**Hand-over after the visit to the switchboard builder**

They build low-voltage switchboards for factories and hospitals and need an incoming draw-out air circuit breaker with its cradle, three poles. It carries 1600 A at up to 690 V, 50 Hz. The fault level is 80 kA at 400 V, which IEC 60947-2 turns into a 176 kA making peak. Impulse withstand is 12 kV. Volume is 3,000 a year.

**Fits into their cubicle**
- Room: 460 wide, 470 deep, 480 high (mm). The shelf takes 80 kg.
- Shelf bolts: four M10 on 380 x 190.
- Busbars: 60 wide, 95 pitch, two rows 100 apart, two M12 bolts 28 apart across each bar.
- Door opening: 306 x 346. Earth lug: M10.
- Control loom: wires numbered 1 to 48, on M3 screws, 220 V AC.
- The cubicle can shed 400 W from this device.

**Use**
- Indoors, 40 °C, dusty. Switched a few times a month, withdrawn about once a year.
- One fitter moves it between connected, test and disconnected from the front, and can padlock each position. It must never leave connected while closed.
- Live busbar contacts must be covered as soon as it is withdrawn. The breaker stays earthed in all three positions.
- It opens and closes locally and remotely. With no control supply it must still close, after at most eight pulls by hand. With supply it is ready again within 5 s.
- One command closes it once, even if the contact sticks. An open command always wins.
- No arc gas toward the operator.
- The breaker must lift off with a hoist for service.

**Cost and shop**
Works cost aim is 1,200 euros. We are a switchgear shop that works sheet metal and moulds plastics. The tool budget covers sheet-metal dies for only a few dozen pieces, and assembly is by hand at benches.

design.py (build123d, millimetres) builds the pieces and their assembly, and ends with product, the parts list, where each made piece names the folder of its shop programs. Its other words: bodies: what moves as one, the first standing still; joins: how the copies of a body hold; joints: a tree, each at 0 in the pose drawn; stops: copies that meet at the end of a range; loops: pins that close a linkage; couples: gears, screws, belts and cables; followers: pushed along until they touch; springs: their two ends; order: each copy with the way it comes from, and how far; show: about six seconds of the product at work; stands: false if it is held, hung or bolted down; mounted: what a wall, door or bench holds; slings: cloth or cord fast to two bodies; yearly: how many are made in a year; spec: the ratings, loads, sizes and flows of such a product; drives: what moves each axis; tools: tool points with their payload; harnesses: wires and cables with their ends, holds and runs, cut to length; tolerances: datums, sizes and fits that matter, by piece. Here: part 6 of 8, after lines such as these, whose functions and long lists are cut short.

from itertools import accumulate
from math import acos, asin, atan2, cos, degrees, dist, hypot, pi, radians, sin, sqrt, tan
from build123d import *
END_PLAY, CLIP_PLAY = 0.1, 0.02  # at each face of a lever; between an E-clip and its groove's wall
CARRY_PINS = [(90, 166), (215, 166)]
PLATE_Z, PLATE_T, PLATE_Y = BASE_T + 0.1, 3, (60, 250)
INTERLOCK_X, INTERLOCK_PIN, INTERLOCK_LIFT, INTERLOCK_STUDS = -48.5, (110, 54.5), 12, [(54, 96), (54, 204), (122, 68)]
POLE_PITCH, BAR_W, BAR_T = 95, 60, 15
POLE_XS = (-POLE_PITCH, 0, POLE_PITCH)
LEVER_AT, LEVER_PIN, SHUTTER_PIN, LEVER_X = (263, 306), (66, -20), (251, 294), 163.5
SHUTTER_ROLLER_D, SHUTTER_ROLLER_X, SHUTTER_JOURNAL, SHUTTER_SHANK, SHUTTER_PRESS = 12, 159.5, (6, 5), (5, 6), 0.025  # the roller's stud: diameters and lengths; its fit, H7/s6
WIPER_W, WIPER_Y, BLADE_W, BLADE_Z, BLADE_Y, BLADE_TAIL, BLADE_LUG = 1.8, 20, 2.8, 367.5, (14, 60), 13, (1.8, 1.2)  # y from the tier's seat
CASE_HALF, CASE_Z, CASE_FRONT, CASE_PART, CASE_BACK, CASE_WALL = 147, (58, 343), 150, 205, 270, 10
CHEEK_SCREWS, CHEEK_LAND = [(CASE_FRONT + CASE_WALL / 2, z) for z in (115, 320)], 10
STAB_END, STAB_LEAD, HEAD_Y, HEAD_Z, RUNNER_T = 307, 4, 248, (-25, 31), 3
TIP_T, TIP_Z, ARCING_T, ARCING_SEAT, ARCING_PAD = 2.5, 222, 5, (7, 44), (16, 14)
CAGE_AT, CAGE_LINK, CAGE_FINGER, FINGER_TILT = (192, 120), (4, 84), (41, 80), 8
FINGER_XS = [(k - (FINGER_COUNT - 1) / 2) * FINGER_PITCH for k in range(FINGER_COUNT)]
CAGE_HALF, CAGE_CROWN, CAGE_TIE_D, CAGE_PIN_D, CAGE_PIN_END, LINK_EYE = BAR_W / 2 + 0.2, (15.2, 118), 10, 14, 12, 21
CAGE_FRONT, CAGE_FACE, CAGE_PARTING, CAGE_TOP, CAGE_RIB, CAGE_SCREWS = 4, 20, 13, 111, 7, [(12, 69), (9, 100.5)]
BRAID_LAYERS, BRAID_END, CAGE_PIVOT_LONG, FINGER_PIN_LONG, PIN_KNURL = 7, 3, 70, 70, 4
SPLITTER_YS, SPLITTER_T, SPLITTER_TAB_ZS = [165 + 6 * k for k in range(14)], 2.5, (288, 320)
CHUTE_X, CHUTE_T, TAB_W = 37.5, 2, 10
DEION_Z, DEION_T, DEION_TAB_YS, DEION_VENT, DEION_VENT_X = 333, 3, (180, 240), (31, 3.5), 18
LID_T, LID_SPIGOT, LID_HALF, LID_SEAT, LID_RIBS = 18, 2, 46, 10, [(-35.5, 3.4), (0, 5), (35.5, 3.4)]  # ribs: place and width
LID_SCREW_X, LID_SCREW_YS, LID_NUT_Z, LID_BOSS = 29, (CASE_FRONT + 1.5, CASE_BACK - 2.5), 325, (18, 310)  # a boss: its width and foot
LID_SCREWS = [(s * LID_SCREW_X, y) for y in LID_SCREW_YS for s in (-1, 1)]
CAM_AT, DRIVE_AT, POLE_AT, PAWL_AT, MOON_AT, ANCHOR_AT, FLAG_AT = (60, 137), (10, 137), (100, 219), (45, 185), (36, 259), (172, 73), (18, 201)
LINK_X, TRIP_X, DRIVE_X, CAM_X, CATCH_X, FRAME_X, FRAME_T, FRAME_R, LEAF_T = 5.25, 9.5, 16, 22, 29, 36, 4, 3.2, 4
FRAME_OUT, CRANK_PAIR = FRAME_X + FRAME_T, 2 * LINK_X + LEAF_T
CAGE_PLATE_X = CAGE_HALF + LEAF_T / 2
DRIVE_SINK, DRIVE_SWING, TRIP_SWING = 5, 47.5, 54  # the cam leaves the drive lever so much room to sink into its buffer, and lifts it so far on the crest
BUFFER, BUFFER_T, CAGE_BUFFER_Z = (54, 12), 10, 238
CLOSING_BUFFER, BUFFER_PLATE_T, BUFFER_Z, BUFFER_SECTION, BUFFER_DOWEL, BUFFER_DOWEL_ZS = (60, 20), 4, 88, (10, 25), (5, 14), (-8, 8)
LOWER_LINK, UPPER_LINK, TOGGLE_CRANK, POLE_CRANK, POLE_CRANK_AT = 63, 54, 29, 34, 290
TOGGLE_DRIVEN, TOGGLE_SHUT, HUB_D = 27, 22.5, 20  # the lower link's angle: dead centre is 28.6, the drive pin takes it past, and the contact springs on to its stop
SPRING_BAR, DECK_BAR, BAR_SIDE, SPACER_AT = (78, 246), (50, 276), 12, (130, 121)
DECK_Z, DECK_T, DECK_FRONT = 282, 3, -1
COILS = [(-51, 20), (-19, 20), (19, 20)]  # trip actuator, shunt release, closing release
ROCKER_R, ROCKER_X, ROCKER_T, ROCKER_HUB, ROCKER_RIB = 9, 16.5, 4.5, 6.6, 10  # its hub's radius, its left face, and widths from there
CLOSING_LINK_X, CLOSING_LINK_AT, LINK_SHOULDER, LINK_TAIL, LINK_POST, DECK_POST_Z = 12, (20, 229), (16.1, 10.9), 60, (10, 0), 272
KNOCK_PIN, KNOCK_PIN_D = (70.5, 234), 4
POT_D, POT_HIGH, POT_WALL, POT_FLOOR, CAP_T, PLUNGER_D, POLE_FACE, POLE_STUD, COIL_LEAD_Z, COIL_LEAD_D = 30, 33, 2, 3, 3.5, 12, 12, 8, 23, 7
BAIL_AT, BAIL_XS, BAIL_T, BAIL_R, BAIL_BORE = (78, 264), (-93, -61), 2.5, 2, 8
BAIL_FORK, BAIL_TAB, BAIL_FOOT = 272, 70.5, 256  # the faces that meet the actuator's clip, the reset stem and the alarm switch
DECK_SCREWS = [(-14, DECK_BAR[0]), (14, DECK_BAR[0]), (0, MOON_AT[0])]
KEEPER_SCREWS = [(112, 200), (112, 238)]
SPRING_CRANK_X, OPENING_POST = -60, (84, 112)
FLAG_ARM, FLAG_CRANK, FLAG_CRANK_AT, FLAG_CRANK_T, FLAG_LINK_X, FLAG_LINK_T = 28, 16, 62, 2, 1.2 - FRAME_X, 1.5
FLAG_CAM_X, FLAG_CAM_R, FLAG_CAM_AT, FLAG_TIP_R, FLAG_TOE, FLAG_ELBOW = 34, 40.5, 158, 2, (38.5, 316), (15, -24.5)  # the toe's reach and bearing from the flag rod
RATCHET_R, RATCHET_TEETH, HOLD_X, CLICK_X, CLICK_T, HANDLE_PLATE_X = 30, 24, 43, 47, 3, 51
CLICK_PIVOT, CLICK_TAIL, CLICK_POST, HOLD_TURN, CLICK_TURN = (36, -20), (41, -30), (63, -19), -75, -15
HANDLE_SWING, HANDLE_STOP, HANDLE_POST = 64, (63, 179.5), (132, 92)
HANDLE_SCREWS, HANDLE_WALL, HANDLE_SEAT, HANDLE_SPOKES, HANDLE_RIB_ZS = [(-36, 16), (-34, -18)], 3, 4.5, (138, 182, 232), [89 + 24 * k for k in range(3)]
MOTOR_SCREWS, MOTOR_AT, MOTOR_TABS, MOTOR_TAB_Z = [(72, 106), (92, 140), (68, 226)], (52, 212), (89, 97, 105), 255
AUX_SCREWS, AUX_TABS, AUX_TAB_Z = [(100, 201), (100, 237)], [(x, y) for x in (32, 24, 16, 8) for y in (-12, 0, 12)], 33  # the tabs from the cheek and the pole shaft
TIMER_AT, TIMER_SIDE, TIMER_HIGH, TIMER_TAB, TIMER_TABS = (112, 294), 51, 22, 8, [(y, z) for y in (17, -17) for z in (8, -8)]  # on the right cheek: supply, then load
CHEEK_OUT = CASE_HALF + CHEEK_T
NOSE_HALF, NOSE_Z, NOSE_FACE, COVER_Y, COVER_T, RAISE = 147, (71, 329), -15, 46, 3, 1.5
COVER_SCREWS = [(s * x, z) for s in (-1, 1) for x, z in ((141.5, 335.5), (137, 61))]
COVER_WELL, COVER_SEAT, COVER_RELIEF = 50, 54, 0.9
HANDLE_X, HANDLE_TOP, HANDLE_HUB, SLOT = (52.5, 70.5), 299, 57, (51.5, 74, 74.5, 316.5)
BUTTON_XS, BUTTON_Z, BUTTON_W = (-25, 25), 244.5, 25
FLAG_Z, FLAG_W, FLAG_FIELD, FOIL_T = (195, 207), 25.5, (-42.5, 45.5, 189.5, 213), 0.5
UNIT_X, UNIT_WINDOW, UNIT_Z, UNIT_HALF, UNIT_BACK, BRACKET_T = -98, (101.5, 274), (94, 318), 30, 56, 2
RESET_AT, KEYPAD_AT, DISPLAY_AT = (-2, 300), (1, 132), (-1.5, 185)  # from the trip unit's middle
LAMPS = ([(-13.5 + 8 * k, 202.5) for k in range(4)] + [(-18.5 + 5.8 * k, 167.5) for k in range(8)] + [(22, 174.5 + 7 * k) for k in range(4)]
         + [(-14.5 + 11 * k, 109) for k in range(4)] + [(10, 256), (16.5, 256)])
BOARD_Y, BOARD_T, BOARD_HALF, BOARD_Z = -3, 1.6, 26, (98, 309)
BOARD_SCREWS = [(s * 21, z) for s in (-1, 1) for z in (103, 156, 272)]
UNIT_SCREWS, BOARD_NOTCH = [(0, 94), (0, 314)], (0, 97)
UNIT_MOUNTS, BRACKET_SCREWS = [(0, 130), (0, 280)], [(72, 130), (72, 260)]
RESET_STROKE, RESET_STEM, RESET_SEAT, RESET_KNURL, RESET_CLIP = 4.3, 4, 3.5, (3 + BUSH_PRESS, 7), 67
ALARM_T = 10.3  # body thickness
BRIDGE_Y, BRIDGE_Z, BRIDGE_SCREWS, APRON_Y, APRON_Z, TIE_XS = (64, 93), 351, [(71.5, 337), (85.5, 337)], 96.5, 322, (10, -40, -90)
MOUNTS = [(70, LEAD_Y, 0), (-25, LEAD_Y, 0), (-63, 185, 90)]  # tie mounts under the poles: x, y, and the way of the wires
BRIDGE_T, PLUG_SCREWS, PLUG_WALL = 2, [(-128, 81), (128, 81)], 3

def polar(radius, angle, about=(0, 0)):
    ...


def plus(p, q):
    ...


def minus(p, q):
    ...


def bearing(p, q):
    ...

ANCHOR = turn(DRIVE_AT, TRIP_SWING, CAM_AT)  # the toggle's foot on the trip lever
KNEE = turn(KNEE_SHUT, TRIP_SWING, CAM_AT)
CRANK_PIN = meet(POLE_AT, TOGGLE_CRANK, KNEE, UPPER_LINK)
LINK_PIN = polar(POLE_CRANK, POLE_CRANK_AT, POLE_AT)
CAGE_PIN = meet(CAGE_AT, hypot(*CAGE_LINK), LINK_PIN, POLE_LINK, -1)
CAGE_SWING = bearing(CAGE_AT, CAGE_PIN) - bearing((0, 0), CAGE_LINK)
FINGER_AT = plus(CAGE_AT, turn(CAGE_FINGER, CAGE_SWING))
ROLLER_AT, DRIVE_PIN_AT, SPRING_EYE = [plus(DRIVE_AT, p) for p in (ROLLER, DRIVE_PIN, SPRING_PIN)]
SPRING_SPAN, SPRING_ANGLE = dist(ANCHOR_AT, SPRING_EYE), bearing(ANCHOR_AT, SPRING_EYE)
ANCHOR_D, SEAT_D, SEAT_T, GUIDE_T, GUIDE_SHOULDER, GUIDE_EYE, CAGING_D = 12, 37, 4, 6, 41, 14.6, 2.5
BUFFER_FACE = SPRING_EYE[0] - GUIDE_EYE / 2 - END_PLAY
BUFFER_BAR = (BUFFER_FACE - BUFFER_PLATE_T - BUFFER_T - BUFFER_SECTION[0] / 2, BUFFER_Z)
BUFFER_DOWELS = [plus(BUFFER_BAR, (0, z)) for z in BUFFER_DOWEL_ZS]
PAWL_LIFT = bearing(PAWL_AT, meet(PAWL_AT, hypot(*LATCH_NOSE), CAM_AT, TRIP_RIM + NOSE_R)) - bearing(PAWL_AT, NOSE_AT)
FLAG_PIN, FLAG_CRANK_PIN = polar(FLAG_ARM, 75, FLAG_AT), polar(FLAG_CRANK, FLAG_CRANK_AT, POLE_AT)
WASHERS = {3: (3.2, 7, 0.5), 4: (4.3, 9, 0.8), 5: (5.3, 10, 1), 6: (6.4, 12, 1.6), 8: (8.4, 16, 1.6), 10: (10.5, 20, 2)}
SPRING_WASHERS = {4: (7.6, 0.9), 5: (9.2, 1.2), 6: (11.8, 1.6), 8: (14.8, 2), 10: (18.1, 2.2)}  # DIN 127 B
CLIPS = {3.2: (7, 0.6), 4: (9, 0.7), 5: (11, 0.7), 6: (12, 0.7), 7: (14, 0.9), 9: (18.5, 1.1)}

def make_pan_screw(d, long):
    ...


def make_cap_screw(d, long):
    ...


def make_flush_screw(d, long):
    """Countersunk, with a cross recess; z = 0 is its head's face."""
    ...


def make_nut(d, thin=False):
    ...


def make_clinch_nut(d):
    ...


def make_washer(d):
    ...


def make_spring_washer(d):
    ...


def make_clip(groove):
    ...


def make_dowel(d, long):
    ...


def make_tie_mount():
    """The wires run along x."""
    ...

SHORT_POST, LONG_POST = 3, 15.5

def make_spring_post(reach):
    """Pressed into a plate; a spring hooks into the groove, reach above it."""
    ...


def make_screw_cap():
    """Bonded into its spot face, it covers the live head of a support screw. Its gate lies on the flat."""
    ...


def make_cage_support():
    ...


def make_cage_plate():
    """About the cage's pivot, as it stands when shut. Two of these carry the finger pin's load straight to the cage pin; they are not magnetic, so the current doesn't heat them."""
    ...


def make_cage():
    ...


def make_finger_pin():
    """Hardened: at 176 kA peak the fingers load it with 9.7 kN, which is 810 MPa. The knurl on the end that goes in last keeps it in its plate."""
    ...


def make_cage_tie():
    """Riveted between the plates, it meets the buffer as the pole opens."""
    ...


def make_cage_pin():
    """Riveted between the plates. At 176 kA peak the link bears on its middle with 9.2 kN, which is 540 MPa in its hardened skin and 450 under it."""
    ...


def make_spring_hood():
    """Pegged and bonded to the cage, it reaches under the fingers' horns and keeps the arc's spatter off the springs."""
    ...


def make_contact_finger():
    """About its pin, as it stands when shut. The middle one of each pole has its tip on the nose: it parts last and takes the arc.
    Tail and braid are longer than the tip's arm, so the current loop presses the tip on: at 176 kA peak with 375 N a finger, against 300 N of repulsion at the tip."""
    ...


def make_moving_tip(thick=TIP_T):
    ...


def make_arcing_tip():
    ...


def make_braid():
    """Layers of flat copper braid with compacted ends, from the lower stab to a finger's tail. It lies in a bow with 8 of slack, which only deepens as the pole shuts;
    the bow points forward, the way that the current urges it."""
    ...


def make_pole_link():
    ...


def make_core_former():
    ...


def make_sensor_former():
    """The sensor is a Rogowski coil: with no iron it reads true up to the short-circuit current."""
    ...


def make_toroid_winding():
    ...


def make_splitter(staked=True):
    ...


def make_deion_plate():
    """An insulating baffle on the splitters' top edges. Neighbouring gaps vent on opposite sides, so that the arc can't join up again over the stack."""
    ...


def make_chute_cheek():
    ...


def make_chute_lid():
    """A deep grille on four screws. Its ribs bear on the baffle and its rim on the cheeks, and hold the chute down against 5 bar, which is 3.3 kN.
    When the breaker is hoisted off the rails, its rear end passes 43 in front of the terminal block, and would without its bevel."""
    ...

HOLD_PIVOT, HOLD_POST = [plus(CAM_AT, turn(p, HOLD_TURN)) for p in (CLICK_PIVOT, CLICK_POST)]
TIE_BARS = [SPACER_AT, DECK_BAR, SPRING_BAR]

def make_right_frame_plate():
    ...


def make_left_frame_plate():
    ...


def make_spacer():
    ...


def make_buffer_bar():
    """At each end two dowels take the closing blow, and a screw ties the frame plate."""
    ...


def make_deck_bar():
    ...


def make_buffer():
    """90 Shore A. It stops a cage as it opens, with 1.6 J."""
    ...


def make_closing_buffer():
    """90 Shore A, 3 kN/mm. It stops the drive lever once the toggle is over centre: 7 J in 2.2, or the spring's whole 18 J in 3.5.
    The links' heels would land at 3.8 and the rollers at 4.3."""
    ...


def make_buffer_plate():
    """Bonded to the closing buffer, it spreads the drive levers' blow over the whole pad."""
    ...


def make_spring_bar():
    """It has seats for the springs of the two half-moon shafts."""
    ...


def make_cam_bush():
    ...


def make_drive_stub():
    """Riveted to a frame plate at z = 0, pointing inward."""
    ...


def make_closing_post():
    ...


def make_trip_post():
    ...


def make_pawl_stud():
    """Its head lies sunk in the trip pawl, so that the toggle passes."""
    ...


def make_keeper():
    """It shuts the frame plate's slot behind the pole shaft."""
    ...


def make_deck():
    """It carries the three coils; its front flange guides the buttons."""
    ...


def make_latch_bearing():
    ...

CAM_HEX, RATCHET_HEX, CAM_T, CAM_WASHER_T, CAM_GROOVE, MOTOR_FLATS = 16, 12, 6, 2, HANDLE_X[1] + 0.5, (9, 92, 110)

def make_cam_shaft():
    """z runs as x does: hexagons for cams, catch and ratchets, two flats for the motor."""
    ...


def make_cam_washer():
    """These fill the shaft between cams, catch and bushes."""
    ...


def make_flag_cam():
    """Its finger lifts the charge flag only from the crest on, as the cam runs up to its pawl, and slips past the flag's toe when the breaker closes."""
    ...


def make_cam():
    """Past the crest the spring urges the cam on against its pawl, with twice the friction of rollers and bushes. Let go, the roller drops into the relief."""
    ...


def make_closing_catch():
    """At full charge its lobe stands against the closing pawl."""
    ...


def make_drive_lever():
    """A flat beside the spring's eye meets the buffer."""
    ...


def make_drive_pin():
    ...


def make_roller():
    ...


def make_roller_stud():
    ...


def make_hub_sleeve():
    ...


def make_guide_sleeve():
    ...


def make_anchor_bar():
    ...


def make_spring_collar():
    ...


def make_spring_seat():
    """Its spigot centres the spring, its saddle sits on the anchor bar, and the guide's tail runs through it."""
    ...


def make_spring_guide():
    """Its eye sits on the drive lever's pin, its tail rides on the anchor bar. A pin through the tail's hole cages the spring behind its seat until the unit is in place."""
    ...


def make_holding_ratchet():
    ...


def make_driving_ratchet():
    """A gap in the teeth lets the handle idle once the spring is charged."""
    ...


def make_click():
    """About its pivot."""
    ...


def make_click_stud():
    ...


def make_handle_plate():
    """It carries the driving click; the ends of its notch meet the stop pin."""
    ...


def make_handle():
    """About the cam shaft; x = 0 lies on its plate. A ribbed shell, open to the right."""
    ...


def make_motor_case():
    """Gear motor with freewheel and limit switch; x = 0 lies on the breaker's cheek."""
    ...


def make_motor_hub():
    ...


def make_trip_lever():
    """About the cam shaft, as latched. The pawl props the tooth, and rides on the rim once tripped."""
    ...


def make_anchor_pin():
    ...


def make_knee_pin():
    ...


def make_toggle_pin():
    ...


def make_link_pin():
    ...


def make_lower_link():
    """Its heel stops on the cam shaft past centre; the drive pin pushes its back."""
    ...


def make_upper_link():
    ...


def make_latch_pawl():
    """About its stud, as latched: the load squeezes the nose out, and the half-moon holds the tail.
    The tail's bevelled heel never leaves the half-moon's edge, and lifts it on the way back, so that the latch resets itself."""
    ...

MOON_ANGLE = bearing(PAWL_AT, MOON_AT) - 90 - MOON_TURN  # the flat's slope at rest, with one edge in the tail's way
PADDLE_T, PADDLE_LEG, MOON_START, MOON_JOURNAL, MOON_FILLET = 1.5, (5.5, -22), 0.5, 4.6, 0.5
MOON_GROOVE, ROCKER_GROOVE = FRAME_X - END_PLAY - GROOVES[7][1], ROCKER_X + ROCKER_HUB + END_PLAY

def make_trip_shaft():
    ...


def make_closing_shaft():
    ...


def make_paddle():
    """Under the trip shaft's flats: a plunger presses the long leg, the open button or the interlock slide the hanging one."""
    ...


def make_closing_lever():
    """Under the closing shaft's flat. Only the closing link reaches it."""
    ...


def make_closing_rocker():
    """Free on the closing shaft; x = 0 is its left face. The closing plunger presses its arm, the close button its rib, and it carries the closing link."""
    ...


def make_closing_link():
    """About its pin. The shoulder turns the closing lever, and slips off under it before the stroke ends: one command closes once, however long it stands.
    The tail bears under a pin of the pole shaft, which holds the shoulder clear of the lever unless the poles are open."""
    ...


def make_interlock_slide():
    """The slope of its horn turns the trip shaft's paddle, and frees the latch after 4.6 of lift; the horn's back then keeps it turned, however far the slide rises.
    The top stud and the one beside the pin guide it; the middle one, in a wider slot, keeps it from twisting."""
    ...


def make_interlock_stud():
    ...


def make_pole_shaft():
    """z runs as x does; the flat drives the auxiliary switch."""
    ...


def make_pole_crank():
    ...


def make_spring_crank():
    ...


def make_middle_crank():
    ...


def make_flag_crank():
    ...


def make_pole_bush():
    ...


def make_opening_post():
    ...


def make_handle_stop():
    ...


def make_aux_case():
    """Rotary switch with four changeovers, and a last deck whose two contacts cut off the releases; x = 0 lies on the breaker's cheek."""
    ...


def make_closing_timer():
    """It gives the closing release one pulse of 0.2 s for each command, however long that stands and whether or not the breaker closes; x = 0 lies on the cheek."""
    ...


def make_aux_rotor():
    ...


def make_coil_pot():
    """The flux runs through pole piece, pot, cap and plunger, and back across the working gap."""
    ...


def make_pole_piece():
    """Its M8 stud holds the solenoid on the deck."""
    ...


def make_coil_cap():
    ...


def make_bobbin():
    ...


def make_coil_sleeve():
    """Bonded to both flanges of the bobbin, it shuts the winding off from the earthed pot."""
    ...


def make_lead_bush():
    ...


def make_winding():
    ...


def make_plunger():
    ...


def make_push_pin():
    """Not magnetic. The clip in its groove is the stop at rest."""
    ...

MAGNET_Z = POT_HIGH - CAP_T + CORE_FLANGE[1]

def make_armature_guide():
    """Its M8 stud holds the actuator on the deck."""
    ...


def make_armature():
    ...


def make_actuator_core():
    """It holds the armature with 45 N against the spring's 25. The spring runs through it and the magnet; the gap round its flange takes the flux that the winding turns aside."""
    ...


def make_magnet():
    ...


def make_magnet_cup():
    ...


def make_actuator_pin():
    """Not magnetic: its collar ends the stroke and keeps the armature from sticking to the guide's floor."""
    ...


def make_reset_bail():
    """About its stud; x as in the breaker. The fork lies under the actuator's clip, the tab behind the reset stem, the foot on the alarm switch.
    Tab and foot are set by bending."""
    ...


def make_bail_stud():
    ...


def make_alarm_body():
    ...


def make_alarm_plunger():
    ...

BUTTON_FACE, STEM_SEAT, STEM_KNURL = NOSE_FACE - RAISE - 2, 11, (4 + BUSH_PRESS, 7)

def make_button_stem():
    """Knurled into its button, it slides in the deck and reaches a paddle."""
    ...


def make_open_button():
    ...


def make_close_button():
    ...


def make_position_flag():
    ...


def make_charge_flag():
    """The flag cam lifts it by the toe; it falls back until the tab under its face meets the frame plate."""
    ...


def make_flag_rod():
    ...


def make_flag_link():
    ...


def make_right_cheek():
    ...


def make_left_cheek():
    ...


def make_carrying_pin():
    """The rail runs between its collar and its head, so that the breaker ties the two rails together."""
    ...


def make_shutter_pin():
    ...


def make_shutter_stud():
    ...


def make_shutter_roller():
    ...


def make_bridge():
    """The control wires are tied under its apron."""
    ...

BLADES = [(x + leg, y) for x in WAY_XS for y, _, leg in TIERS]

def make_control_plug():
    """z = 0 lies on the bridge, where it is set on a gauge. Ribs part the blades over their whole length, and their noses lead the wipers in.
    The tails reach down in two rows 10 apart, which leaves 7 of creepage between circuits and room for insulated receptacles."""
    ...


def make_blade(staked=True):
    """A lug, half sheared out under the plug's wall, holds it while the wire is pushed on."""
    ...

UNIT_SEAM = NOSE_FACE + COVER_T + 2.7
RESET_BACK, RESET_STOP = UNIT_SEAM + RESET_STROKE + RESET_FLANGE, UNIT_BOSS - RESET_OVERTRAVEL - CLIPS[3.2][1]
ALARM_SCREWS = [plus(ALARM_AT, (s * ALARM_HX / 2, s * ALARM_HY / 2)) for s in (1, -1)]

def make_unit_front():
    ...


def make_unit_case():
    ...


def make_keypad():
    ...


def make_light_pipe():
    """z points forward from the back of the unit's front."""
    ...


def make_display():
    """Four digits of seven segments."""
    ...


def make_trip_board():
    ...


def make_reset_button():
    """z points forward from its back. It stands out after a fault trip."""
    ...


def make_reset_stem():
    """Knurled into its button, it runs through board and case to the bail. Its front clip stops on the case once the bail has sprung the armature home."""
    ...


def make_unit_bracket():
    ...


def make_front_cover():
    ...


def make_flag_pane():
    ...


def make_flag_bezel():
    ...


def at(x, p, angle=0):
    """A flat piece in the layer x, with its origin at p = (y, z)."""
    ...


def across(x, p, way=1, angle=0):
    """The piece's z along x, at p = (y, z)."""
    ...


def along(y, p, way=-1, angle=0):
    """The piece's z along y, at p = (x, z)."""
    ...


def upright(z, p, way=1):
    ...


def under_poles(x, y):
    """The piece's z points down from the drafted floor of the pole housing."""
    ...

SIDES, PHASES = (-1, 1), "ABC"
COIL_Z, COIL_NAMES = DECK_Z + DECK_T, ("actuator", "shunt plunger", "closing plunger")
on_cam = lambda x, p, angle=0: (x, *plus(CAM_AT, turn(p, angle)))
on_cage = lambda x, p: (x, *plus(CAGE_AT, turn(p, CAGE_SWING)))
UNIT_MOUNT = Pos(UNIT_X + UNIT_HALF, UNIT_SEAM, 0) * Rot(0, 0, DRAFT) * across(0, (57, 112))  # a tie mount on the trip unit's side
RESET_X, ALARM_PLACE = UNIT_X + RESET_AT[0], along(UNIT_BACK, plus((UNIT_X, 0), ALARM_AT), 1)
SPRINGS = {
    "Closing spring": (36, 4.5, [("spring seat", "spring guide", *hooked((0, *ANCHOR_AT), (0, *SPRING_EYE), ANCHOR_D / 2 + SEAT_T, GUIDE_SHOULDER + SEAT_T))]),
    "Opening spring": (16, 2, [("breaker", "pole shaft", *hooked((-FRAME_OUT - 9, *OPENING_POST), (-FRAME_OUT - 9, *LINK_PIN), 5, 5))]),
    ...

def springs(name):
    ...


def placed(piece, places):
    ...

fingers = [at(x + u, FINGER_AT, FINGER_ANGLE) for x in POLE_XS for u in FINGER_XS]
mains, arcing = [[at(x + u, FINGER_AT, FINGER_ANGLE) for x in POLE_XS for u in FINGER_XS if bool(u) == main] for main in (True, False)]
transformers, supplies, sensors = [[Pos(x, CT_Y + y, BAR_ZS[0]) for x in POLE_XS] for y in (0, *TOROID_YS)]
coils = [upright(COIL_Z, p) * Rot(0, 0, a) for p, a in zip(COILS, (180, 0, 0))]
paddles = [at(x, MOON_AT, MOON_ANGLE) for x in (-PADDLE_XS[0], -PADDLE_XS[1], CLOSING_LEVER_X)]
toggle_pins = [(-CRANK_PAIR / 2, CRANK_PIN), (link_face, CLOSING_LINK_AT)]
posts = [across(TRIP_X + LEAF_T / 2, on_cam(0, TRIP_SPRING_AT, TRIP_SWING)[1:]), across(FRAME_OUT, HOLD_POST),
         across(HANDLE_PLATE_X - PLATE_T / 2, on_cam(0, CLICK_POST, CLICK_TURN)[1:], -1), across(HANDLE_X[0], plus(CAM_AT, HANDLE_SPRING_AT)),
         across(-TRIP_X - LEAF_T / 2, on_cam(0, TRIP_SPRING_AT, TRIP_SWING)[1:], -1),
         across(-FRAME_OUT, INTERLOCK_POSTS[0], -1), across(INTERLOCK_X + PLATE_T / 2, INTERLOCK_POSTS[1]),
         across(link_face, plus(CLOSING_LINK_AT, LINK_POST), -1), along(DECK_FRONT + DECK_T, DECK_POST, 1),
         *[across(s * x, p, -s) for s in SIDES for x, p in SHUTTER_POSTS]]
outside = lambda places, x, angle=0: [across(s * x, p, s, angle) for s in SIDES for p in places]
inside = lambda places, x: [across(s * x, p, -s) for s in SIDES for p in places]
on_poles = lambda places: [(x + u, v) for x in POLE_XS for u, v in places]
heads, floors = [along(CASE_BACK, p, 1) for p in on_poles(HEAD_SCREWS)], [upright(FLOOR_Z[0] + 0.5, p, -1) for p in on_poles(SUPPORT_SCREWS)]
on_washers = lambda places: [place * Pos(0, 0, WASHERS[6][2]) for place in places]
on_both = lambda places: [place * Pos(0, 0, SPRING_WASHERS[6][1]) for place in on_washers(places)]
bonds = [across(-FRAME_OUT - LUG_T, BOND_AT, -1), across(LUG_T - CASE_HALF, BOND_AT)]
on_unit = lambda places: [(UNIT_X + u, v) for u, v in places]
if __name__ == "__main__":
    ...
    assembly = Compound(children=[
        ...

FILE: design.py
        *placed(make_core_former(), supplies),  # Core former
        *placed(make_toroid_winding(), supplies),  # Transformer winding
        *placed(make_sensor_former(), sensors),  # Sensor former
        *placed(make_toroid_winding(), sensors),  # Sensor winding
        *placed(make_tie_mount(), [*[under_poles(x, y) * Rot(0, 0, a) for x, y, a in MOUNTS], UNIT_MOUNT]),  # Tie mount
        *placed(make_cage_support(), [Pos(x, 0, 0) for x in POLE_XS]),  # Cage support
        *placed(make_washer(6), floors),  # Support washer
        *placed(make_spring_washer(6), on_washers(floors)),  # Support lock washer
        *placed(make_cap_screw(6, 35), on_both(floors)),  # Support screw
        *placed(make_screw_cap(), floors),  # Screw cap
        *placed(make_cage(), [at(x, CAGE_AT, CAGE_SWING) for x in POLE_XS]),  # Cage
        *placed(make_spring_hood(), [at(x, CAGE_AT, CAGE_SWING) for x in POLE_XS]),  # Spring hood
        *placed(make_cage_plate(), [at(x + s * CAGE_PLATE_X, CAGE_AT, CAGE_SWING) for x in POLE_XS for s in SIDES]),  # Cage plate
        *placed(make_cage_tie(), [across(x, on_cage(x, CAGE_CROWN)[1:]) for x in POLE_XS]),  # Cage tie
        *placed(make_pan_screw(4.2, 16), [across(x + s * (CAGE_HALF + LEAF_T), on_cage(x, p)[1:], s) for x in POLE_XS for s in SIDES for p in CAGE_SCREWS]),  # Cage screw
        *placed(make_dowel(8, CAGE_PIVOT_LONG), [across(x - CAGE_PIVOT_LONG / 2, CAGE_AT) for x in POLE_XS]),  # Cage pivot
        *placed(make_contact_finger(), fingers),  # Contact finger
        *placed(make_moving_tip(), [place * Pos(0, *minus((HEAD_Y - 2 * TIP_T, TIP_Z), plus(CAGE_AT, CAGE_FINGER))) for place in mains]),  # Moving tip
        *placed(make_arcing_tip(), [place * Pos(0, *ARCING_SEAT) for place in arcing]),  # Arcing tip
        *placed(make_braid(), [Pos(x + u, 0, 0) for x in POLE_XS for u in FINGER_XS]),  # Braid
        *placed(make_finger_pin(), [across(x - FINGER_PIN_LONG / 2, FINGER_AT) for x in POLE_XS]),  # Finger pin
        *springs("Contact spring"),  # Contact spring
        *placed(make_pole_link(), [at(x, LINK_PIN, bearing(LINK_PIN, CAGE_PIN)) for x in POLE_XS]),  # Pole link
        *placed(make_cage_pin(), [across(x, CAGE_PIN) for x in POLE_XS]),  # Cage pin
        *placed(make_link_pin(), [across(x + CRANK_PAIR / 2, LINK_PIN, -1) for x in POLE_XS]),  # Link pin
        *placed(make_clip(6), [across(x - CRANK_PAIR / 2 - 2 * END_PLAY - CLIP_PLAY, LINK_PIN, -1) for x in POLE_XS]),  # Link clip
        *placed(make_chute_cheek(), [Pos(x + s * (CHUTE_X + CHUTE_T / 2), 0, 0) for x in POLE_XS for s in SIDES]),  # Chute cheek
        *placed(make_splitter(), [Pos(x, y, 0) for x in POLE_XS for y in SPLITTER_YS]),  # Splitter
        *placed(make_deion_plate(), [Pos(x, 0, DEION_Z) for x in POLE_XS]),  # Deion plate
        *placed(make_chute_lid(), [Pos(x, 0, CASE_Z[1]) for x in POLE_XS]),  # Chute lid
        *placed(make_nut(5), [upright(LID_NUT_Z, p, -1) * Rot(0, 0, 30) for p in on_poles(LID_SCREWS)]),  # Lid nut
        *placed(make_washer(5), [upright(CASE_Z[1] + LID_SEAT, p) for p in on_poles(LID_SCREWS)]),  # Lid washer
        *placed(make_cap_screw(5, 35), [upright(CASE_Z[1] + LID_SEAT + WASHERS[5][2], p) for p in on_poles(LID_SCREWS)]),  # Lid screw
        Pos(-FRAME_X, 0, 0) * make_left_frame_plate(),  # Left frame plate-1
        Pos(FRAME_X, 0, 0) * make_right_frame_plate(),  # Right frame plate-1
        across(0, SPACER_AT) * make_spacer(),  # Spacer-1
        across(0, ANCHOR_AT) * make_anchor_bar(),  # Anchor bar-1
        at(0, DECK_BAR) * make_deck_bar(),  # Deck bar-1
        at(0, BUFFER_BAR) * make_buffer_bar(),  # Buffer bar-1
        *placed(make_buffer(), [along(CASE_FRONT + CASE_WALL, (x, CAGE_BUFFER_Z), 1) for x in POLE_XS]),  # Buffer
        along(BUFFER_FACE - BUFFER_PLATE_T, (0, BUFFER_Z)) * make_closing_buffer(),  # Closing buffer-1
        along(BUFFER_FACE, (0, BUFFER_Z)) * make_buffer_plate(),  # Buffer plate-1
        *placed(make_dowel(*BUFFER_DOWEL), inside(BUFFER_DOWELS, FRAME_OUT)),  # Buffer dowel
        *placed(make_pan_screw(5, 12), outside([BUFFER_BAR], FRAME_OUT)),  # Buffer screw
        across(0, SPRING_BAR) * make_spring_bar(),  # Spring bar-1
        *placed(make_pan_screw(6, 12), outside(TIE_BARS, FRAME_OUT)),  # Frame screw
        *placed(make_cam_bush(), [across(s * FRAME_X, CAM_AT, -s) for s in SIDES]),  # Cam bush
        across(0, CAM_AT) * make_cam_shaft(),  # Cam shaft-1
        *placed(make_cam(), [at(s * CAM_X, CAM_AT) for s in SIDES]),  # Cam
        *placed(make_hub_sleeve(), [across(s * (CAM_X - CAM_T / 2), CAM_AT, -s) for s in SIDES]),  # Hub sleeve
        *placed(make_cam_washer(), [at(s * (CAM_X + CAM_T / 2 + (k + 0.5) * CAM_WASHER_T), CAM_AT) for s, places in zip(SIDES, (range(5), (0, 3))) for k in places]),  # Cam washer
        at(FLAG_CAM_X, CAM_AT) * make_flag_cam(),  # Flag cam-1
        at(CATCH_X, CAM_AT) * make_closing_catch(),  # Closing catch-1
        *placed(make_drive_stub(), [across(s * FRAME_X, DRIVE_AT, -s) for s in SIDES]),  # Drive stub
        *placed(make_drive_lever(), [at(s * DRIVE_X, DRIVE_AT) for s in SIDES]),  # Drive lever
        *placed(make_drive_pin(), [across(0, DRIVE_PIN_AT), across(0, SPRING_EYE)]),  # Drive pin
        *placed(make_roller(), outside([ROLLER_AT], DRIVE_X + LEAF_T / 2)),  # Roller
        *placed(make_roller_stud(), outside([ROLLER_AT], DRIVE_X + LEAF_T / 2)),  # Roller stud
        at(0, SPRING_EYE, SPRING_ANGLE + 180) * make_spring_guide(),  # Spring guide-1
        *placed(make_guide_sleeve(), [across(s * (DRIVE_X - LEAF_T / 2), SPRING_EYE, -s) for s in SIDES]),  # Guide sleeve
        at(0, polar(-GUIDE_SHOULDER, SPRING_ANGLE, SPRING_EYE), SPRING_ANGLE + 90) * make_spring_collar(),  # Spring collar-1
        at(0, polar(ANCHOR_D / 2 + SEAT_T, SPRING_ANGLE, ANCHOR_AT), SPRING_ANGLE + 90) * make_spring_seat(),  # Spring seat-1
        *springs("Closing spring"),  # Closing spring
        *placed(make_trip_lever(), [at(s * TRIP_X, CAM_AT, TRIP_SWING) for s in SIDES]),  # Trip lever
        across(0, ANCHOR) * make_anchor_pin(),  # Anchor pin-1
        *placed(make_spring_post(SHORT_POST), posts),  # Spring post
        *springs("Trip lever spring"),  # Trip lever spring
        *placed(make_lower_link(), [at(s * LINK_X, ANCHOR, TOGGLE_SHUT + TRIP_SWING) for s in SIDES]),  # Lower link
        at(0, KNEE, bearing(KNEE, CRANK_PIN)) * make_upper_link(),  # Upper link-1
        across(0, KNEE) * make_knee_pin(),  # Knee pin-1
        *placed(make_toggle_pin(), [across(x + CRANK_PAIR, p, -1) for x, p in toggle_pins]),  # Toggle pin
        *placed(make_clip(5), [across(x - 2 * END_PLAY - CLIP_PLAY, p, -1, a) for (x, p), a in zip(toggle_pins, (0, -90))]),  # Toggle clip
        across(-FRAME_X, PAWL_AT) * make_trip_post(),  # Trip post-1
        across(-TRIP_X - LEAF_T / 2 - END_PLAY, PAWL_AT) * make_pawl_stud(),  # Pawl stud-1
        across(FRAME_X, PAWL_AT, -1) * make_closing_post(),  # Closing post-1
        across(CATCH_X - LEAF_T / 2 - END_PLAY - CLIP_PLAY, PAWL_AT, -1) * make_clip(6),  # Pawl clip-1
        *placed(make_latch_pawl(), [at(-TRIP_X, PAWL_AT, PAWL_LIFT), at(CATCH_X, PAWL_AT)]),  # Latch pawl
        *springs("Trip pawl spring"),  # Trip pawl spring
        *springs("Closing pawl spring"),  # Closing pawl spring
        across(0, MOON_AT, -1, MOON_ANGLE) * make_trip_shaft(),  # Trip shaft-1
        across(0, MOON_AT, 1, MOON_ANGLE) * make_closing_shaft(),  # Closing shaft-1
        *placed(make_clip(7), [across(s * (FRAME_X - CLIPS[7][1] - END_PLAY - CLIP_PLAY), MOON_AT, s, 90 - 90 * s) for s in SIDES]),  # Latch clip
        at(0, MOON_AT) * make_latch_bearing(),  # Latch bearing-1
        *placed(make_paddle(), paddles[:2]),  # Paddle
        paddles[2] * make_closing_lever(),  # Closing lever-1
        at(ROCKER_X, MOON_AT) * make_closing_rocker(),  # Closing rocker-1
        across(ROCKER_GROOVE + CLIP_PLAY, MOON_AT) * make_clip(7),  # Rocker clip-1
        at(CLOSING_LINK_X, CLOSING_LINK_AT) * make_closing_link(),  # Closing link-1
        *springs("Closing link spring"),  # Closing link spring
        *placed(make_pan_screw(3, 6), [place * upright(-PADDLE_T, (0, 0), -1) for place in paddles]),  # Paddle screw
        *springs("Paddle spring"),  # Paddle spring
        *placed(make_interlock_stud(), [across(-FRAME_OUT, p, -1) for p in INTERLOCK_STUDS]),  # Interlock stud
        Pos(INTERLOCK_X, 0, 0) * make_interlock_slide(),  # Interlock slide-1
        across(INTERLOCK_X + PLATE_T / 2, INTERLOCK_PIN, -1) * make_dowel(6, 14),  # Interlock pin-1
        *springs("Interlock spring"),  # Interlock spring
        *placed(make_clip(5), [across(INTERLOCK_X - PLATE_T / 2 - END_PLAY - CLIP_PLAY, p, -1) for p in INTERLOCK_STUDS]),  # Interlock clip
        across(0, POLE_AT) * make_pole_shaft(),  # Pole shaft-1
        *placed(make_middle_crank(), [at(s * LINK_X, POLE_AT, POLE_CRANK_AT) for s in SIDES]),  # Middle crank
        across(LINK_X - LEAF_T / 2, KNOCK_PIN) * make_dowel(KNOCK_PIN_D, 12),  # Knock-off pin-1
        *placed(make_pole_crank(), [at(s * (POLE_PITCH + u * LINK_X), POLE_AT, POLE_CRANK_AT) for s in SIDES for u in SIDES]),  # Pole crank
        at(SPRING_CRANK_X, POLE_AT, POLE_CRANK_AT) * make_spring_crank(),  # Spring crank-1
        at(FLAG_LINK_X + 2, POLE_AT, FLAG_CRANK_AT) * make_flag_crank(),  # Flag crank-1
        across(FLAG_LINK_X - 1, FLAG_CRANK_PIN) * make_dowel(3, 6),  # Flag pin-1
        *placed(make_keeper(), [at(s * (FRAME_OUT + FRAME_T / 2), POLE_AT) for s in SIDES]),  # Keeper
        *placed(make_pan_screw(5, 8), outside(KEEPER_SCREWS, FRAME_OUT + FRAME_T)),  # Keeper screw
        *placed(make_opening_post(), [across(-FRAME_OUT, OPENING_POST, -1), across(SPRING_CRANK_X + LEAF_T / 2, LINK_PIN)]),  # Opening post
        *springs("Opening spring"),  # Opening spring
        across(0, FLAG_AT) * make_flag_rod(),  # Flag rod-1
        at(BUTTON_XS[0], FLAG_AT) * make_position_flag(),  # Position flag-1
        at(BUTTON_XS[1], FLAG_AT) * make_charge_flag(),  # Charge flag-1
        at(FLAG_LINK_X, FLAG_PIN, bearing(FLAG_PIN, FLAG_CRANK_PIN)) * make_flag_link(),  # Flag link-1
        Pos(0, 0, 0) * make_deck(),  # Deck-1
        *placed(make_pan_screw(5, 12), [upright(COIL_Z, p) for p in DECK_SCREWS]),  # Deck screw
        *placed(make_coil_pot(), coils),  # Coil pot
        *placed(make_pole_piece(), coils[1:]),  # Pole piece
        *placed(make_bobbin(), coils),  # Bobbin
        *placed(make_coil_sleeve(), coils),  # Coil sleeve
        *placed(make_lead_bush(), [place * along(POT_D / 2, (0, COIL_LEAD_Z), 1) for place in coils]),  # Lead bush
        coils[0] * make_winding(),  # Actuator winding-1
        *placed(make_winding(), coils[1:]),  # Release winding
        *placed(make_coil_cap(), coils[1:]),  # Coil cap
        *placed(make_nut(8, True), [upright(DECK_Z, p, -1) for p in COILS]),  # Coil nut
        *placed(make_push_pin(), coils[1:]),  # Push pin
        *placed(make_clip(3.2), [upright(COIL_Z - POLE_STUD, p, -1) for p in COILS[1:]]),  # Push pin clip
        *placed(make_plunger(), coils[1:]),  # Plunger
        *springs("Plunger spring"),  # Plunger spring
        coils[0] * make_armature_guide(),  # Armature guide-1
        coils[0] * make_armature(),  # Armature-1
        coils[0] * make_actuator_pin(),  # Actuator pin-1
        upright(BAIL_FORK + 0.02, COILS[0]) * make_clip(3.2),  # Actuator clip-1
        *springs("Actuator spring"),  # Actuator spring
        coils[0] * make_actuator_core(),  # Actuator core-1
        upright(COIL_Z + MAGNET_Z, COILS[0]) * make_magnet(),  # Magnet-1
        coils[0] * make_magnet_cup(),  # Magnet cup-1
        across(-FRAME_OUT, BAIL_AT, -1) * make_bail_stud(),  # Bail stud-1
        at(0, BAIL_AT) * make_reset_bail(),  # Reset bail-1
        across(BAIL_XS[0] - BAIL_T / 2 - 2 * END_PLAY - CLIP_PLAY, BAIL_AT, -1) * make_clip(6),  # Bail clip-1
        along(BUTTON_FACE, (BUTTON_XS[0], BUTTON_Z)) * make_open_button(),  # Open button-1
        along(BUTTON_FACE, (BUTTON_XS[1], BUTTON_Z)) * make_close_button(),  # Close button-1
        *placed(make_button_stem(), [along(BUTTON_FACE, (x, BUTTON_Z)) for x in BUTTON_XS]),  # Button stem

        *placed(make_clip(4), [along(DECK_FRONT + DECK_T + 0.02, (x, BUTTON_Z), 1, 90) for x in BUTTON_XS]),  # Button clip
        *springs("Button spring"),  # Button spring
        at(HOLD_X, CAM_AT) * make_holding_ratchet(),  # Holding ratchet-1
        at(CLICK_X, CAM_AT) * make_driving_ratchet(),  # Driving ratchet-1
        *placed(make_click(), [at(x, on_cam(x, CLICK_PIVOT, a)[1:], a) for x, a in ((HOLD_X + 0.3, HOLD_TURN), (CLICK_X, CLICK_TURN))]),  # Click
        across(FRAME_OUT, HOLD_PIVOT) * make_washer(6),  # Click washer-1
        *placed(make_click_stud(), [across(FRAME_OUT, HOLD_PIVOT), across(HANDLE_PLATE_X - PLATE_T / 2, on_cam(0, CLICK_PIVOT, CLICK_TURN)[1:], -1)]),  # Click stud
        *springs("Click spring"),  # Click spring
        at(HANDLE_PLATE_X, CAM_AT) * make_handle_plate(),  # Handle plate-1
        at(HANDLE_X[0], CAM_AT) * make_handle(),  # Handle-1
        *placed(make_pan_screw(5, 8), [across(HANDLE_X[0] + HANDLE_SEAT, plus(CAM_AT, p)) for p in HANDLE_SCREWS]),  # Handle screw
        across(CAM_GROOVE + CLIP_PLAY, CAM_AT) * make_clip(9),  # Handle clip-1
        across(FRAME_OUT, HANDLE_STOP) * make_handle_stop(),  # Handle stop-1
        across(FRAME_OUT, HANDLE_POST) * make_spring_post(LONG_POST),  # Long spring post-1
        *springs("Handle spring"),  # Handle spring
        at(CASE_HALF, CAM_AT) * make_motor_case(),  # Motor case-1
        across(MOTOR_FLATS[1], CAM_AT) * make_motor_hub(),  # Motor hub-1
        *placed(make_flush_screw(5, 12), [across(CHEEK_OUT, p) for p in MOTOR_SCREWS]),  # Motor screw
        at(-CASE_HALF, POLE_AT) * make_aux_case(),  # Auxiliary switch-1
        across(5 - CASE_HALF, POLE_AT) * make_aux_rotor(),  # Auxiliary rotor-1
        at(CASE_HALF, TIMER_AT) * make_closing_timer(),  # Closing timer-1
        across(CASE_HALF - TIMER_HIGH, TIMER_AT, -1) * make_pan_screw(5, 25),  # Timer screw-1
        *placed(make_flush_screw(4, 10), [across(-CHEEK_OUT, p, -1) for p in AUX_SCREWS + BRACKET_SCREWS]),  # Cheek screw
        *placed(make_spring_washer(4), bonds),  # Earth link lock washer
        *placed(make_pan_screw(4, 6), [place * Pos(0, 0, SPRING_WASHERS[4][1]) for place in bonds]),  # Earth link screw
        Pos(-CASE_HALF, 0, 0) * make_left_cheek(),  # Left cheek-1
        Pos(CASE_HALF, 0, 0) * make_right_cheek(),  # Right cheek-1
        *placed(make_flush_screw(4.2, 16), outside(CHEEK_SCREWS, CHEEK_OUT)),  # Housing screw
        *placed(make_pole_bush(), [across(s * CASE_HALF, POLE_AT, -s) for s in SIDES]),  # Pole bush
        *placed(make_carrying_pin(), outside(CARRY_PINS, CHEEK_OUT)),  # Carrying pin
        *placed(make_shutter_pin(), outside([SHUTTER_PIN], CHEEK_OUT)),  # Shutter pin
        *placed(make_shutter_roller(), outside([SHUTTER_PIN], SHUTTER_ROLLER_X)),  # Shutter roller
        *placed(make_shutter_stud(), outside([SHUTTER_PIN], SHUTTER_ROLLER_X)),  # Shutter stud
        Pos(0, 0, BRIDGE_Z) * make_bridge(),  # Bridge-1
        *placed(make_clinch_nut(5), inside(BRIDGE_SCREWS, CASE_HALF - BRIDGE_T)),  # Bridge nut
        *placed(make_clinch_nut(4), [upright(BRIDGE_Z - BRIDGE_T, p, -1) for p in PLUG_SCREWS]),  # Plug nut
        *placed(make_pan_screw(5, 8), outside(BRIDGE_SCREWS, CHEEK_OUT)),  # Bridge screw
        Pos(0, 0, BRIDGE_Z) * make_control_plug(),  # Control plug-1
        *placed(make_blade(), [Pos(*p, BLADE_Z) for p in BLADES]),  # Contact blade
        *placed(make_pan_screw(4, 8), [upright(BRIDGE_Z + PLUG_WALL, p) for p in PLUG_SCREWS]),  # Plug screw
        Pos(0, 0, 0) * make_unit_bracket(),  # Unit bracket-1
        *placed(make_clinch_nut(4), [across(BRACKET_T - CASE_HALF, p) for p in BRACKET_SCREWS]),  # Bracket nut
        Pos(UNIT_X, 0, 0) * make_unit_case(),  # Unit case-1
        Pos(UNIT_X, 0, 0) * make_unit_front(),  # Unit front-1
        Pos(UNIT_X, 0, 0) * make_keypad(),  # Keypad-1
        *placed(make_light_pipe(), [along(UNIT_SEAM, p) for p in on_unit(LAMPS)]),  # Light pipe
        along(BOARD_Y + BOARD_T, (UNIT_X, 0)) * make_trip_board(),  # Trip board-1
        Pos(UNIT_X + DISPLAY_AT[0], 0, DISPLAY_AT[1]) * make_display(),  # Display-1
        *placed(make_pan_screw(2.9, 8), [along(BOARD_Y + BOARD_T, p, 1) for p in on_unit(BOARD_SCREWS)]),  # Board screw
        *placed(make_pan_screw(2.9, 9.5), [along(UNIT_SEAM + 12.5, p, 1) for p in on_unit(UNIT_SCREWS)]),  # Unit screw
        *placed(make_pan_screw(4.2, 16), [along(UNIT_BACK + 2, p, 1) for p in on_unit(UNIT_MOUNTS)]),  # Bracket screw
        along(RESET_BACK, (RESET_X, RESET_AT[1])) * make_reset_button(),  # Reset button-1
        along(RESET_BACK, (RESET_X, RESET_AT[1])) * make_reset_stem(),  # Reset stem-1
        *placed(make_clip(3.2), [along(y, (RESET_X, RESET_AT[1]), 1, -90) for y in (RESET_CLIP, RESET_STOP)]),  # Reset clip
        *springs("Reset spring"),  # Reset spring
        ALARM_PLACE * make_alarm_body(),  # Alarm switch-1
        ALARM_PLACE * make_alarm_plunger(),  # Alarm plunger-1
        *placed(make_pan_screw(2.9, 19), [along(UNIT_BACK + ALARM_T, p, 1) for p in on_unit(ALARM_SCREWS)]),  # Alarm screw
        Pos(0, 0, 0) * make_front_cover(),  # Front cover-1
        along(NOSE_FACE - RAISE + 2, (0, 0)) * make_flag_pane(),  # Flag pane-1
        along(NOSE_FACE - RAISE + 2 - FOIL_T, (0, 0)) * make_flag_bezel(),  # Flag bezel-1
        *placed(make_pan_screw(5, 10), [along(COVER_WELL, p) for p in COVER_SCREWS]),  # Cover screw
    ])


# ================================================================ Product
ZINC, PAINT, BLACK, GREY, RED = "zinc steel", "#566070 paint", "#1d1d1f plastic", "#48484b plastic", "#d8362a plastic"
MADE = [
    ("steel DC01", PAINT, "Left side, Right side, Top cover"),
    ("steel DC01", ZINC, "Left foot, Right foot, Shutter lever, Spring tie, Keeper, Deck, Paddle, Flag link, Left cheek, Right cheek, Bridge, Unit bracket, "
                         "Interlock ramp, Interlock slide, Closing lever, Cam washer, Flag cam, Screw guard"),
    ("steel DC01", "blackened steel", "Padlock slide"),
    ("steel DC01", "nickel", "Splitter, Arc runner, Wire clamp, Nut plate"),
    ("mild steel S235", ZINC, "Pointer rod, Crank arm, Deck bar, Pinion spacer, Thrust block, Steady"),
    ("structural steel S355", ZINC, "Racking fork, Pole shaft, Pole crank, Spring crank, Middle crank, Flag crank, Drive lever, "
                                    "Base, Rail, Push plate, Lock lever, Left frame plate, Right frame plate, Handle plate, Reset bail, Buffer plate"),
    ("steel C45", ZINC, "Cross shaft, Rack, Thrust nut, Stop bar, Crank, Crank socket, Cam shaft, Pawl stud, Spring guide, Spring collar, Anchor bar, "
                        "Lower link, Upper link, Closing link, Toggle pin, Link pin, Buffer bar"),
    ("steel C45", "blackened steel", "Lead screw"),
    ("alloy steel 42CrMo4", ZINC, "Sector, Pinion, Rack pinion"),
    # Studs that are riveted over are turned from drawn cold-heading bar: 23MnB4 where they carry the springs or a short circuit's forces.
    ("cold-heading steel C10C", ZINC, "Button stem, Reset stem, Release stem, Slice rod, Block rod, Plate stud, Interlock stud, Shutter pin, Bail stud"),
    ("bolt steel 23MnB4", ZINC, "Finger pin, Cage pin, Cage tie, Rail pin, Carrying pin, Lock stud, Lock pin, Drive stub, Drive pin, Roller stud, Anchor pin, Knee pin, "
                                "Trip post, Closing post, Opening post, Handle stop"),
    ("case-hardening steel 16MnCr5", "blackened steel", "Cam, Closing catch, Roller, Trip lever, Latch pawl, Trip shaft, Closing shaft, Holding ratchet, Driving ratchet, Click"),
    ("free-cutting steel 11SMnPb30", ZINC, "Sector stud, Lever stud, Cross shaft bush, Spring post, Long spring post, Spacer, Spring bar, Hub sleeve, Guide sleeve, "
                                           "Flag rod, Click stud, Shutter stud, Coil pot, Pole piece, Coil cap, Plunger, Armature guide, Armature, Actuator core, Magnet cup"),
    ("sintered steel", "blackened steel", "Spring seat"),
    ("bronze CuSn12", "bronze", "Screw nut, Screw bush, Cam bush, Pole bush, Shutter roller"),
    ("brass CW617N", "brass", "Cage support"),
    ("brass C360", "brass", "Latch bearing"),
    ("aluminium 6063-T6", "aluminium", "Guide"),
    ("copper ETP", "silver", "Terminal, Cluster finger, Upper stab, Lower stab, Contact finger"),
    ("silver contact AgNi", "silver", "Moving tip"),
    ("silver contact AgSnO2", "silver", "Fixed tip"),
    ("tungsten-copper contact", "steel", "Arcing tip, Fixed arcing tip"),
    ("copper CuCr1Zr", "silver", "Earth wiper"),
    ("phosphor bronze", "silver", "Lower strip, Upper strip"),
    ("brass C260", "silver", "Contact blade"),
    ("stainless steel 304", "stainless steel", "Cluster cage, Cage plate, Push pin, Actuator pin"),
    ("stainless spring steel 301", "stainless steel", "Cluster spring"),
    ("spring steel", "blackened steel", ", ".join(SPRINGS)),
    ("electrical steel M270-35A", "steel", "Transformer core"),
    ("copper winding", "copper", "Transformer winding, Sensor winding, Release winding, Actuator winding"),
    ("SMC", BLACK, "Rear wall, Rear housing, Front housing, Chute lid"),
    ("BMC", BLACK, "Cage"),
    ("GPO-3 laminate", "#8c2f26 plastic", "Arc shield, Mask, Chute cheek, Deion plate"),
    ("G10 laminate", "#9aa860 plastic", "Pole link"),
    ("filament-wound GRP", "#9aa860 plastic", "Bolt sleeve, Coil sleeve"),
    ("PC V0", RED, "Shutter, Release button, Open button, Reset button"),
    ("PC V0", "#1fa583 plastic", "Close button, Position flag"),
    ("PC V0", "white plastic", "Charge flag"),
    ("PC V0", BLACK, "Flag bezel, Phase barrier"),
    ("PC V0", "clear", "Flag pane"),
    ("PC-ABS V0", GREY, "Front cover, Unit case"),
    ("PC-ABS V0", "#4b4e57 plastic", "Unit front"),
    ("PC-ABS V0", BLACK, "Beam"),
    ("PC-ABS V0", "#a9abb2 plastic", "Pointer"),
    ("PA6-GF30 V0", BLACK, "Terminal slice, End plate, Left end block, Right end block, Terminal back, Control plug, Transformer case, Core former, Sensor former, Bobbin, Shutter bush, Spring hood, Screw cap"),
    ("PA6-GF30", "#2b2b2d plastic", "Lifting grip, Left grip, Right grip, Closing rocker"),
    ("PA6-GF30", GREY, "Handle"),
    ("silicone", "#1f5585 plastic", "Keypad"),
    ("rubber FKM", BLACK, "Buffer, Closing buffer"),
    ("FR4", "green plastic", "Trip board"),
]
BOUGHT = {
    "ISO4017 M6x16": "Foot bolt", "ISO4017 M6x20": "Guide bolt", "ISO4017 M10x40": "Earth bolt",
    "ISO10642 M4x12": "Nut screw, Base screw", "ISO4762 M5x12": "Steady screw", "ISO4762 M5x35": "Lid screw", "ISO4762 M6x25": "Terminal bolt, Stab screw", "ISO4762 M6x35": "Support screw", "ISO4762 M6x130": "Housing bolt",
    "ISO7045 M3x6": "Wire screw, Paddle screw", "ISO7045 M4x6": "Earth link screw", "ISO7045 M4x8": "Guard screw, Rack screw, Tie screw, Plug screw, Ramp screw", "ISO7045 M4x10": "Beam screw, Back screw",
    "ISO7045 M5x8": "Keeper screw, Handle screw, Bridge screw", "ISO7045 M5x10": "Top screw, Shield screw, Cover screw", "ISO7045 M5x12": "Deck screw, Buffer screw",
    "ISO7045 M6x12": "Frame screw, Thrust screw", "ISO7045 M4x12": "Stop screw", "ISO7045 M5x25": "Timer screw",
    "TAPPING 2.9x8": "Board screw", "TAPPING 2.9x9.5": "Unit screw, Block screw", "TAPPING 2.9x19": "Alarm screw", "TAPPING 4.2x16": "Bracket screw, Shutter screw, Cage screw, Barrier screw",
    "ISO4032 M2.5": "Rod nut", "ISO4032 M5": "Lid nut", "ISO4032 M6": "Housing nut", "ISO4032 M8": "Pivot nut, Wall nut", "ISO4032 M10": "Earth nut", "ISO4035 M8": "Coil nut",
    "CLINCH M4": "Back nut, Plug nut, Bracket nut", "CLINCH M5": "Top nut, Bridge nut", "CLINCH M6": "Foot nut",
    "ISO7089 M3": "Block washer", "ISO7089 M5": "Lid washer", "ISO7089 M6": "Guide washer, Housing washer, Terminal washer, Stab washer, Support washer, Click washer",
    "ISO7089 M8": "Pivot washer, Nut washer", "ISO7089 M10": "Earth washer", "DIN137 M5": "Crank washer",
    "DIN6799 3.2": "Push pin clip, Actuator clip, Reset clip", "DIN6799 4": "Button clip", "DIN6799 5": "Interlock clip, Toggle clip", "DIN6799 6": "Lock clip, Bail clip, Pawl clip, Link clip", "DIN6799 7": "Latch clip, Rocker clip",
    "DIN6799 9": "Handle clip", "RIVET 4x4": "Shield rivet", "RIVET 4x6.5": "Grip rivet",
    "ISO2338 3x6": "Flag pin", "ISO2338 4x12": "Knock-off pin", "ISO2338 5x14": "Buffer dowel", "ISO2338 5x16": "Crank pin", "ISO2338 6x10": "Lever pin", "ISO2338 6x12": "Plate dowel", "ISO2338 6x14": "Interlock pin",
    "ISO2338 8x70": "Cage pivot",
}
LOCK_WASHERS = [(4, 0.2, "Earth link lock washer"), (5, 0.4, "Top lock washer"), (6, 0.9, "Foot lock washer, Guide lock washer, Terminal lock washer, Stab lock washer, Support lock washer"),
                (8, 1.6, "Wall washer, Pivot lock washer"), (10, 2.7, "Earth lock washer")]  # thread, grams
MOTOR = "spring-charging gear motor 220 V 85 W, 15 rpm, 12 N m, with freewheel and limit switch"
AUX = "rotary auxiliary switch, 4 changeovers, 1 make and 1 break contact, 250 V 6 A"
TIMER = "potted solid-state interval timer 51 x 51, fixed at 0.2 s, 230 V AC 1 A, tabs 6.3"
ALARM = "snap-action microswitch V3, plunger, 5 A 250 V, tabs 4.8"


def thread(male, d, pitch, start, end):
    return {"male": male, "d": d, "pitch": pitch, "from": start, "to": end}


pieces = {name: {"folder": name.lower().replace(" ", "_"), "material": material, "finish": finish} for material, finish, names in MADE for name in names.split(", ")}
pieces |= {name: {"bought": size} for size, names in BOUGHT.items() for name in names.split(", ")}
pieces |= {name: {"bought": f"spring lock washer M{d}, DIN 127 B", "material": "spring steel", "finish": ZINC, "grams": grams} for d, grams, names in LOCK_WASHERS for name in names.split(", ")}
pieces |= {
    "Wall bolt": {"bought": "hexagon bolt with cross recess M8 x 25, GB/T 29.2", "material": "steel", "finish": ZINC, "grams": 14, "threads": [thread(True, 8, 1.25, (0, 0, 0), (0, 0, -25))]},
    "Housing screw": {"bought": "countersunk tapping screw ISO 7050 ST4.2 x 16", "material": "steel", "finish": ZINC, "grams": 1.3, "threads": [thread(True, 4.2, -1.4, (0, 0, -3), (0, 0, -16))]},
    **{name: {"bought": f"countersunk screw with cross recess ISO 7046 M{d} x {long}", "material": "steel", "finish": ZINC, "grams": grams,
              "threads": [thread(True, d, pitch, (0, 0, -2.7), (0, 0, -long))]} for name, d, pitch, long, grams in (("Cheek screw", 4, 0.7, 10, 1.1), ("Motor screw", 5, 0.8, 12, 1.9))},
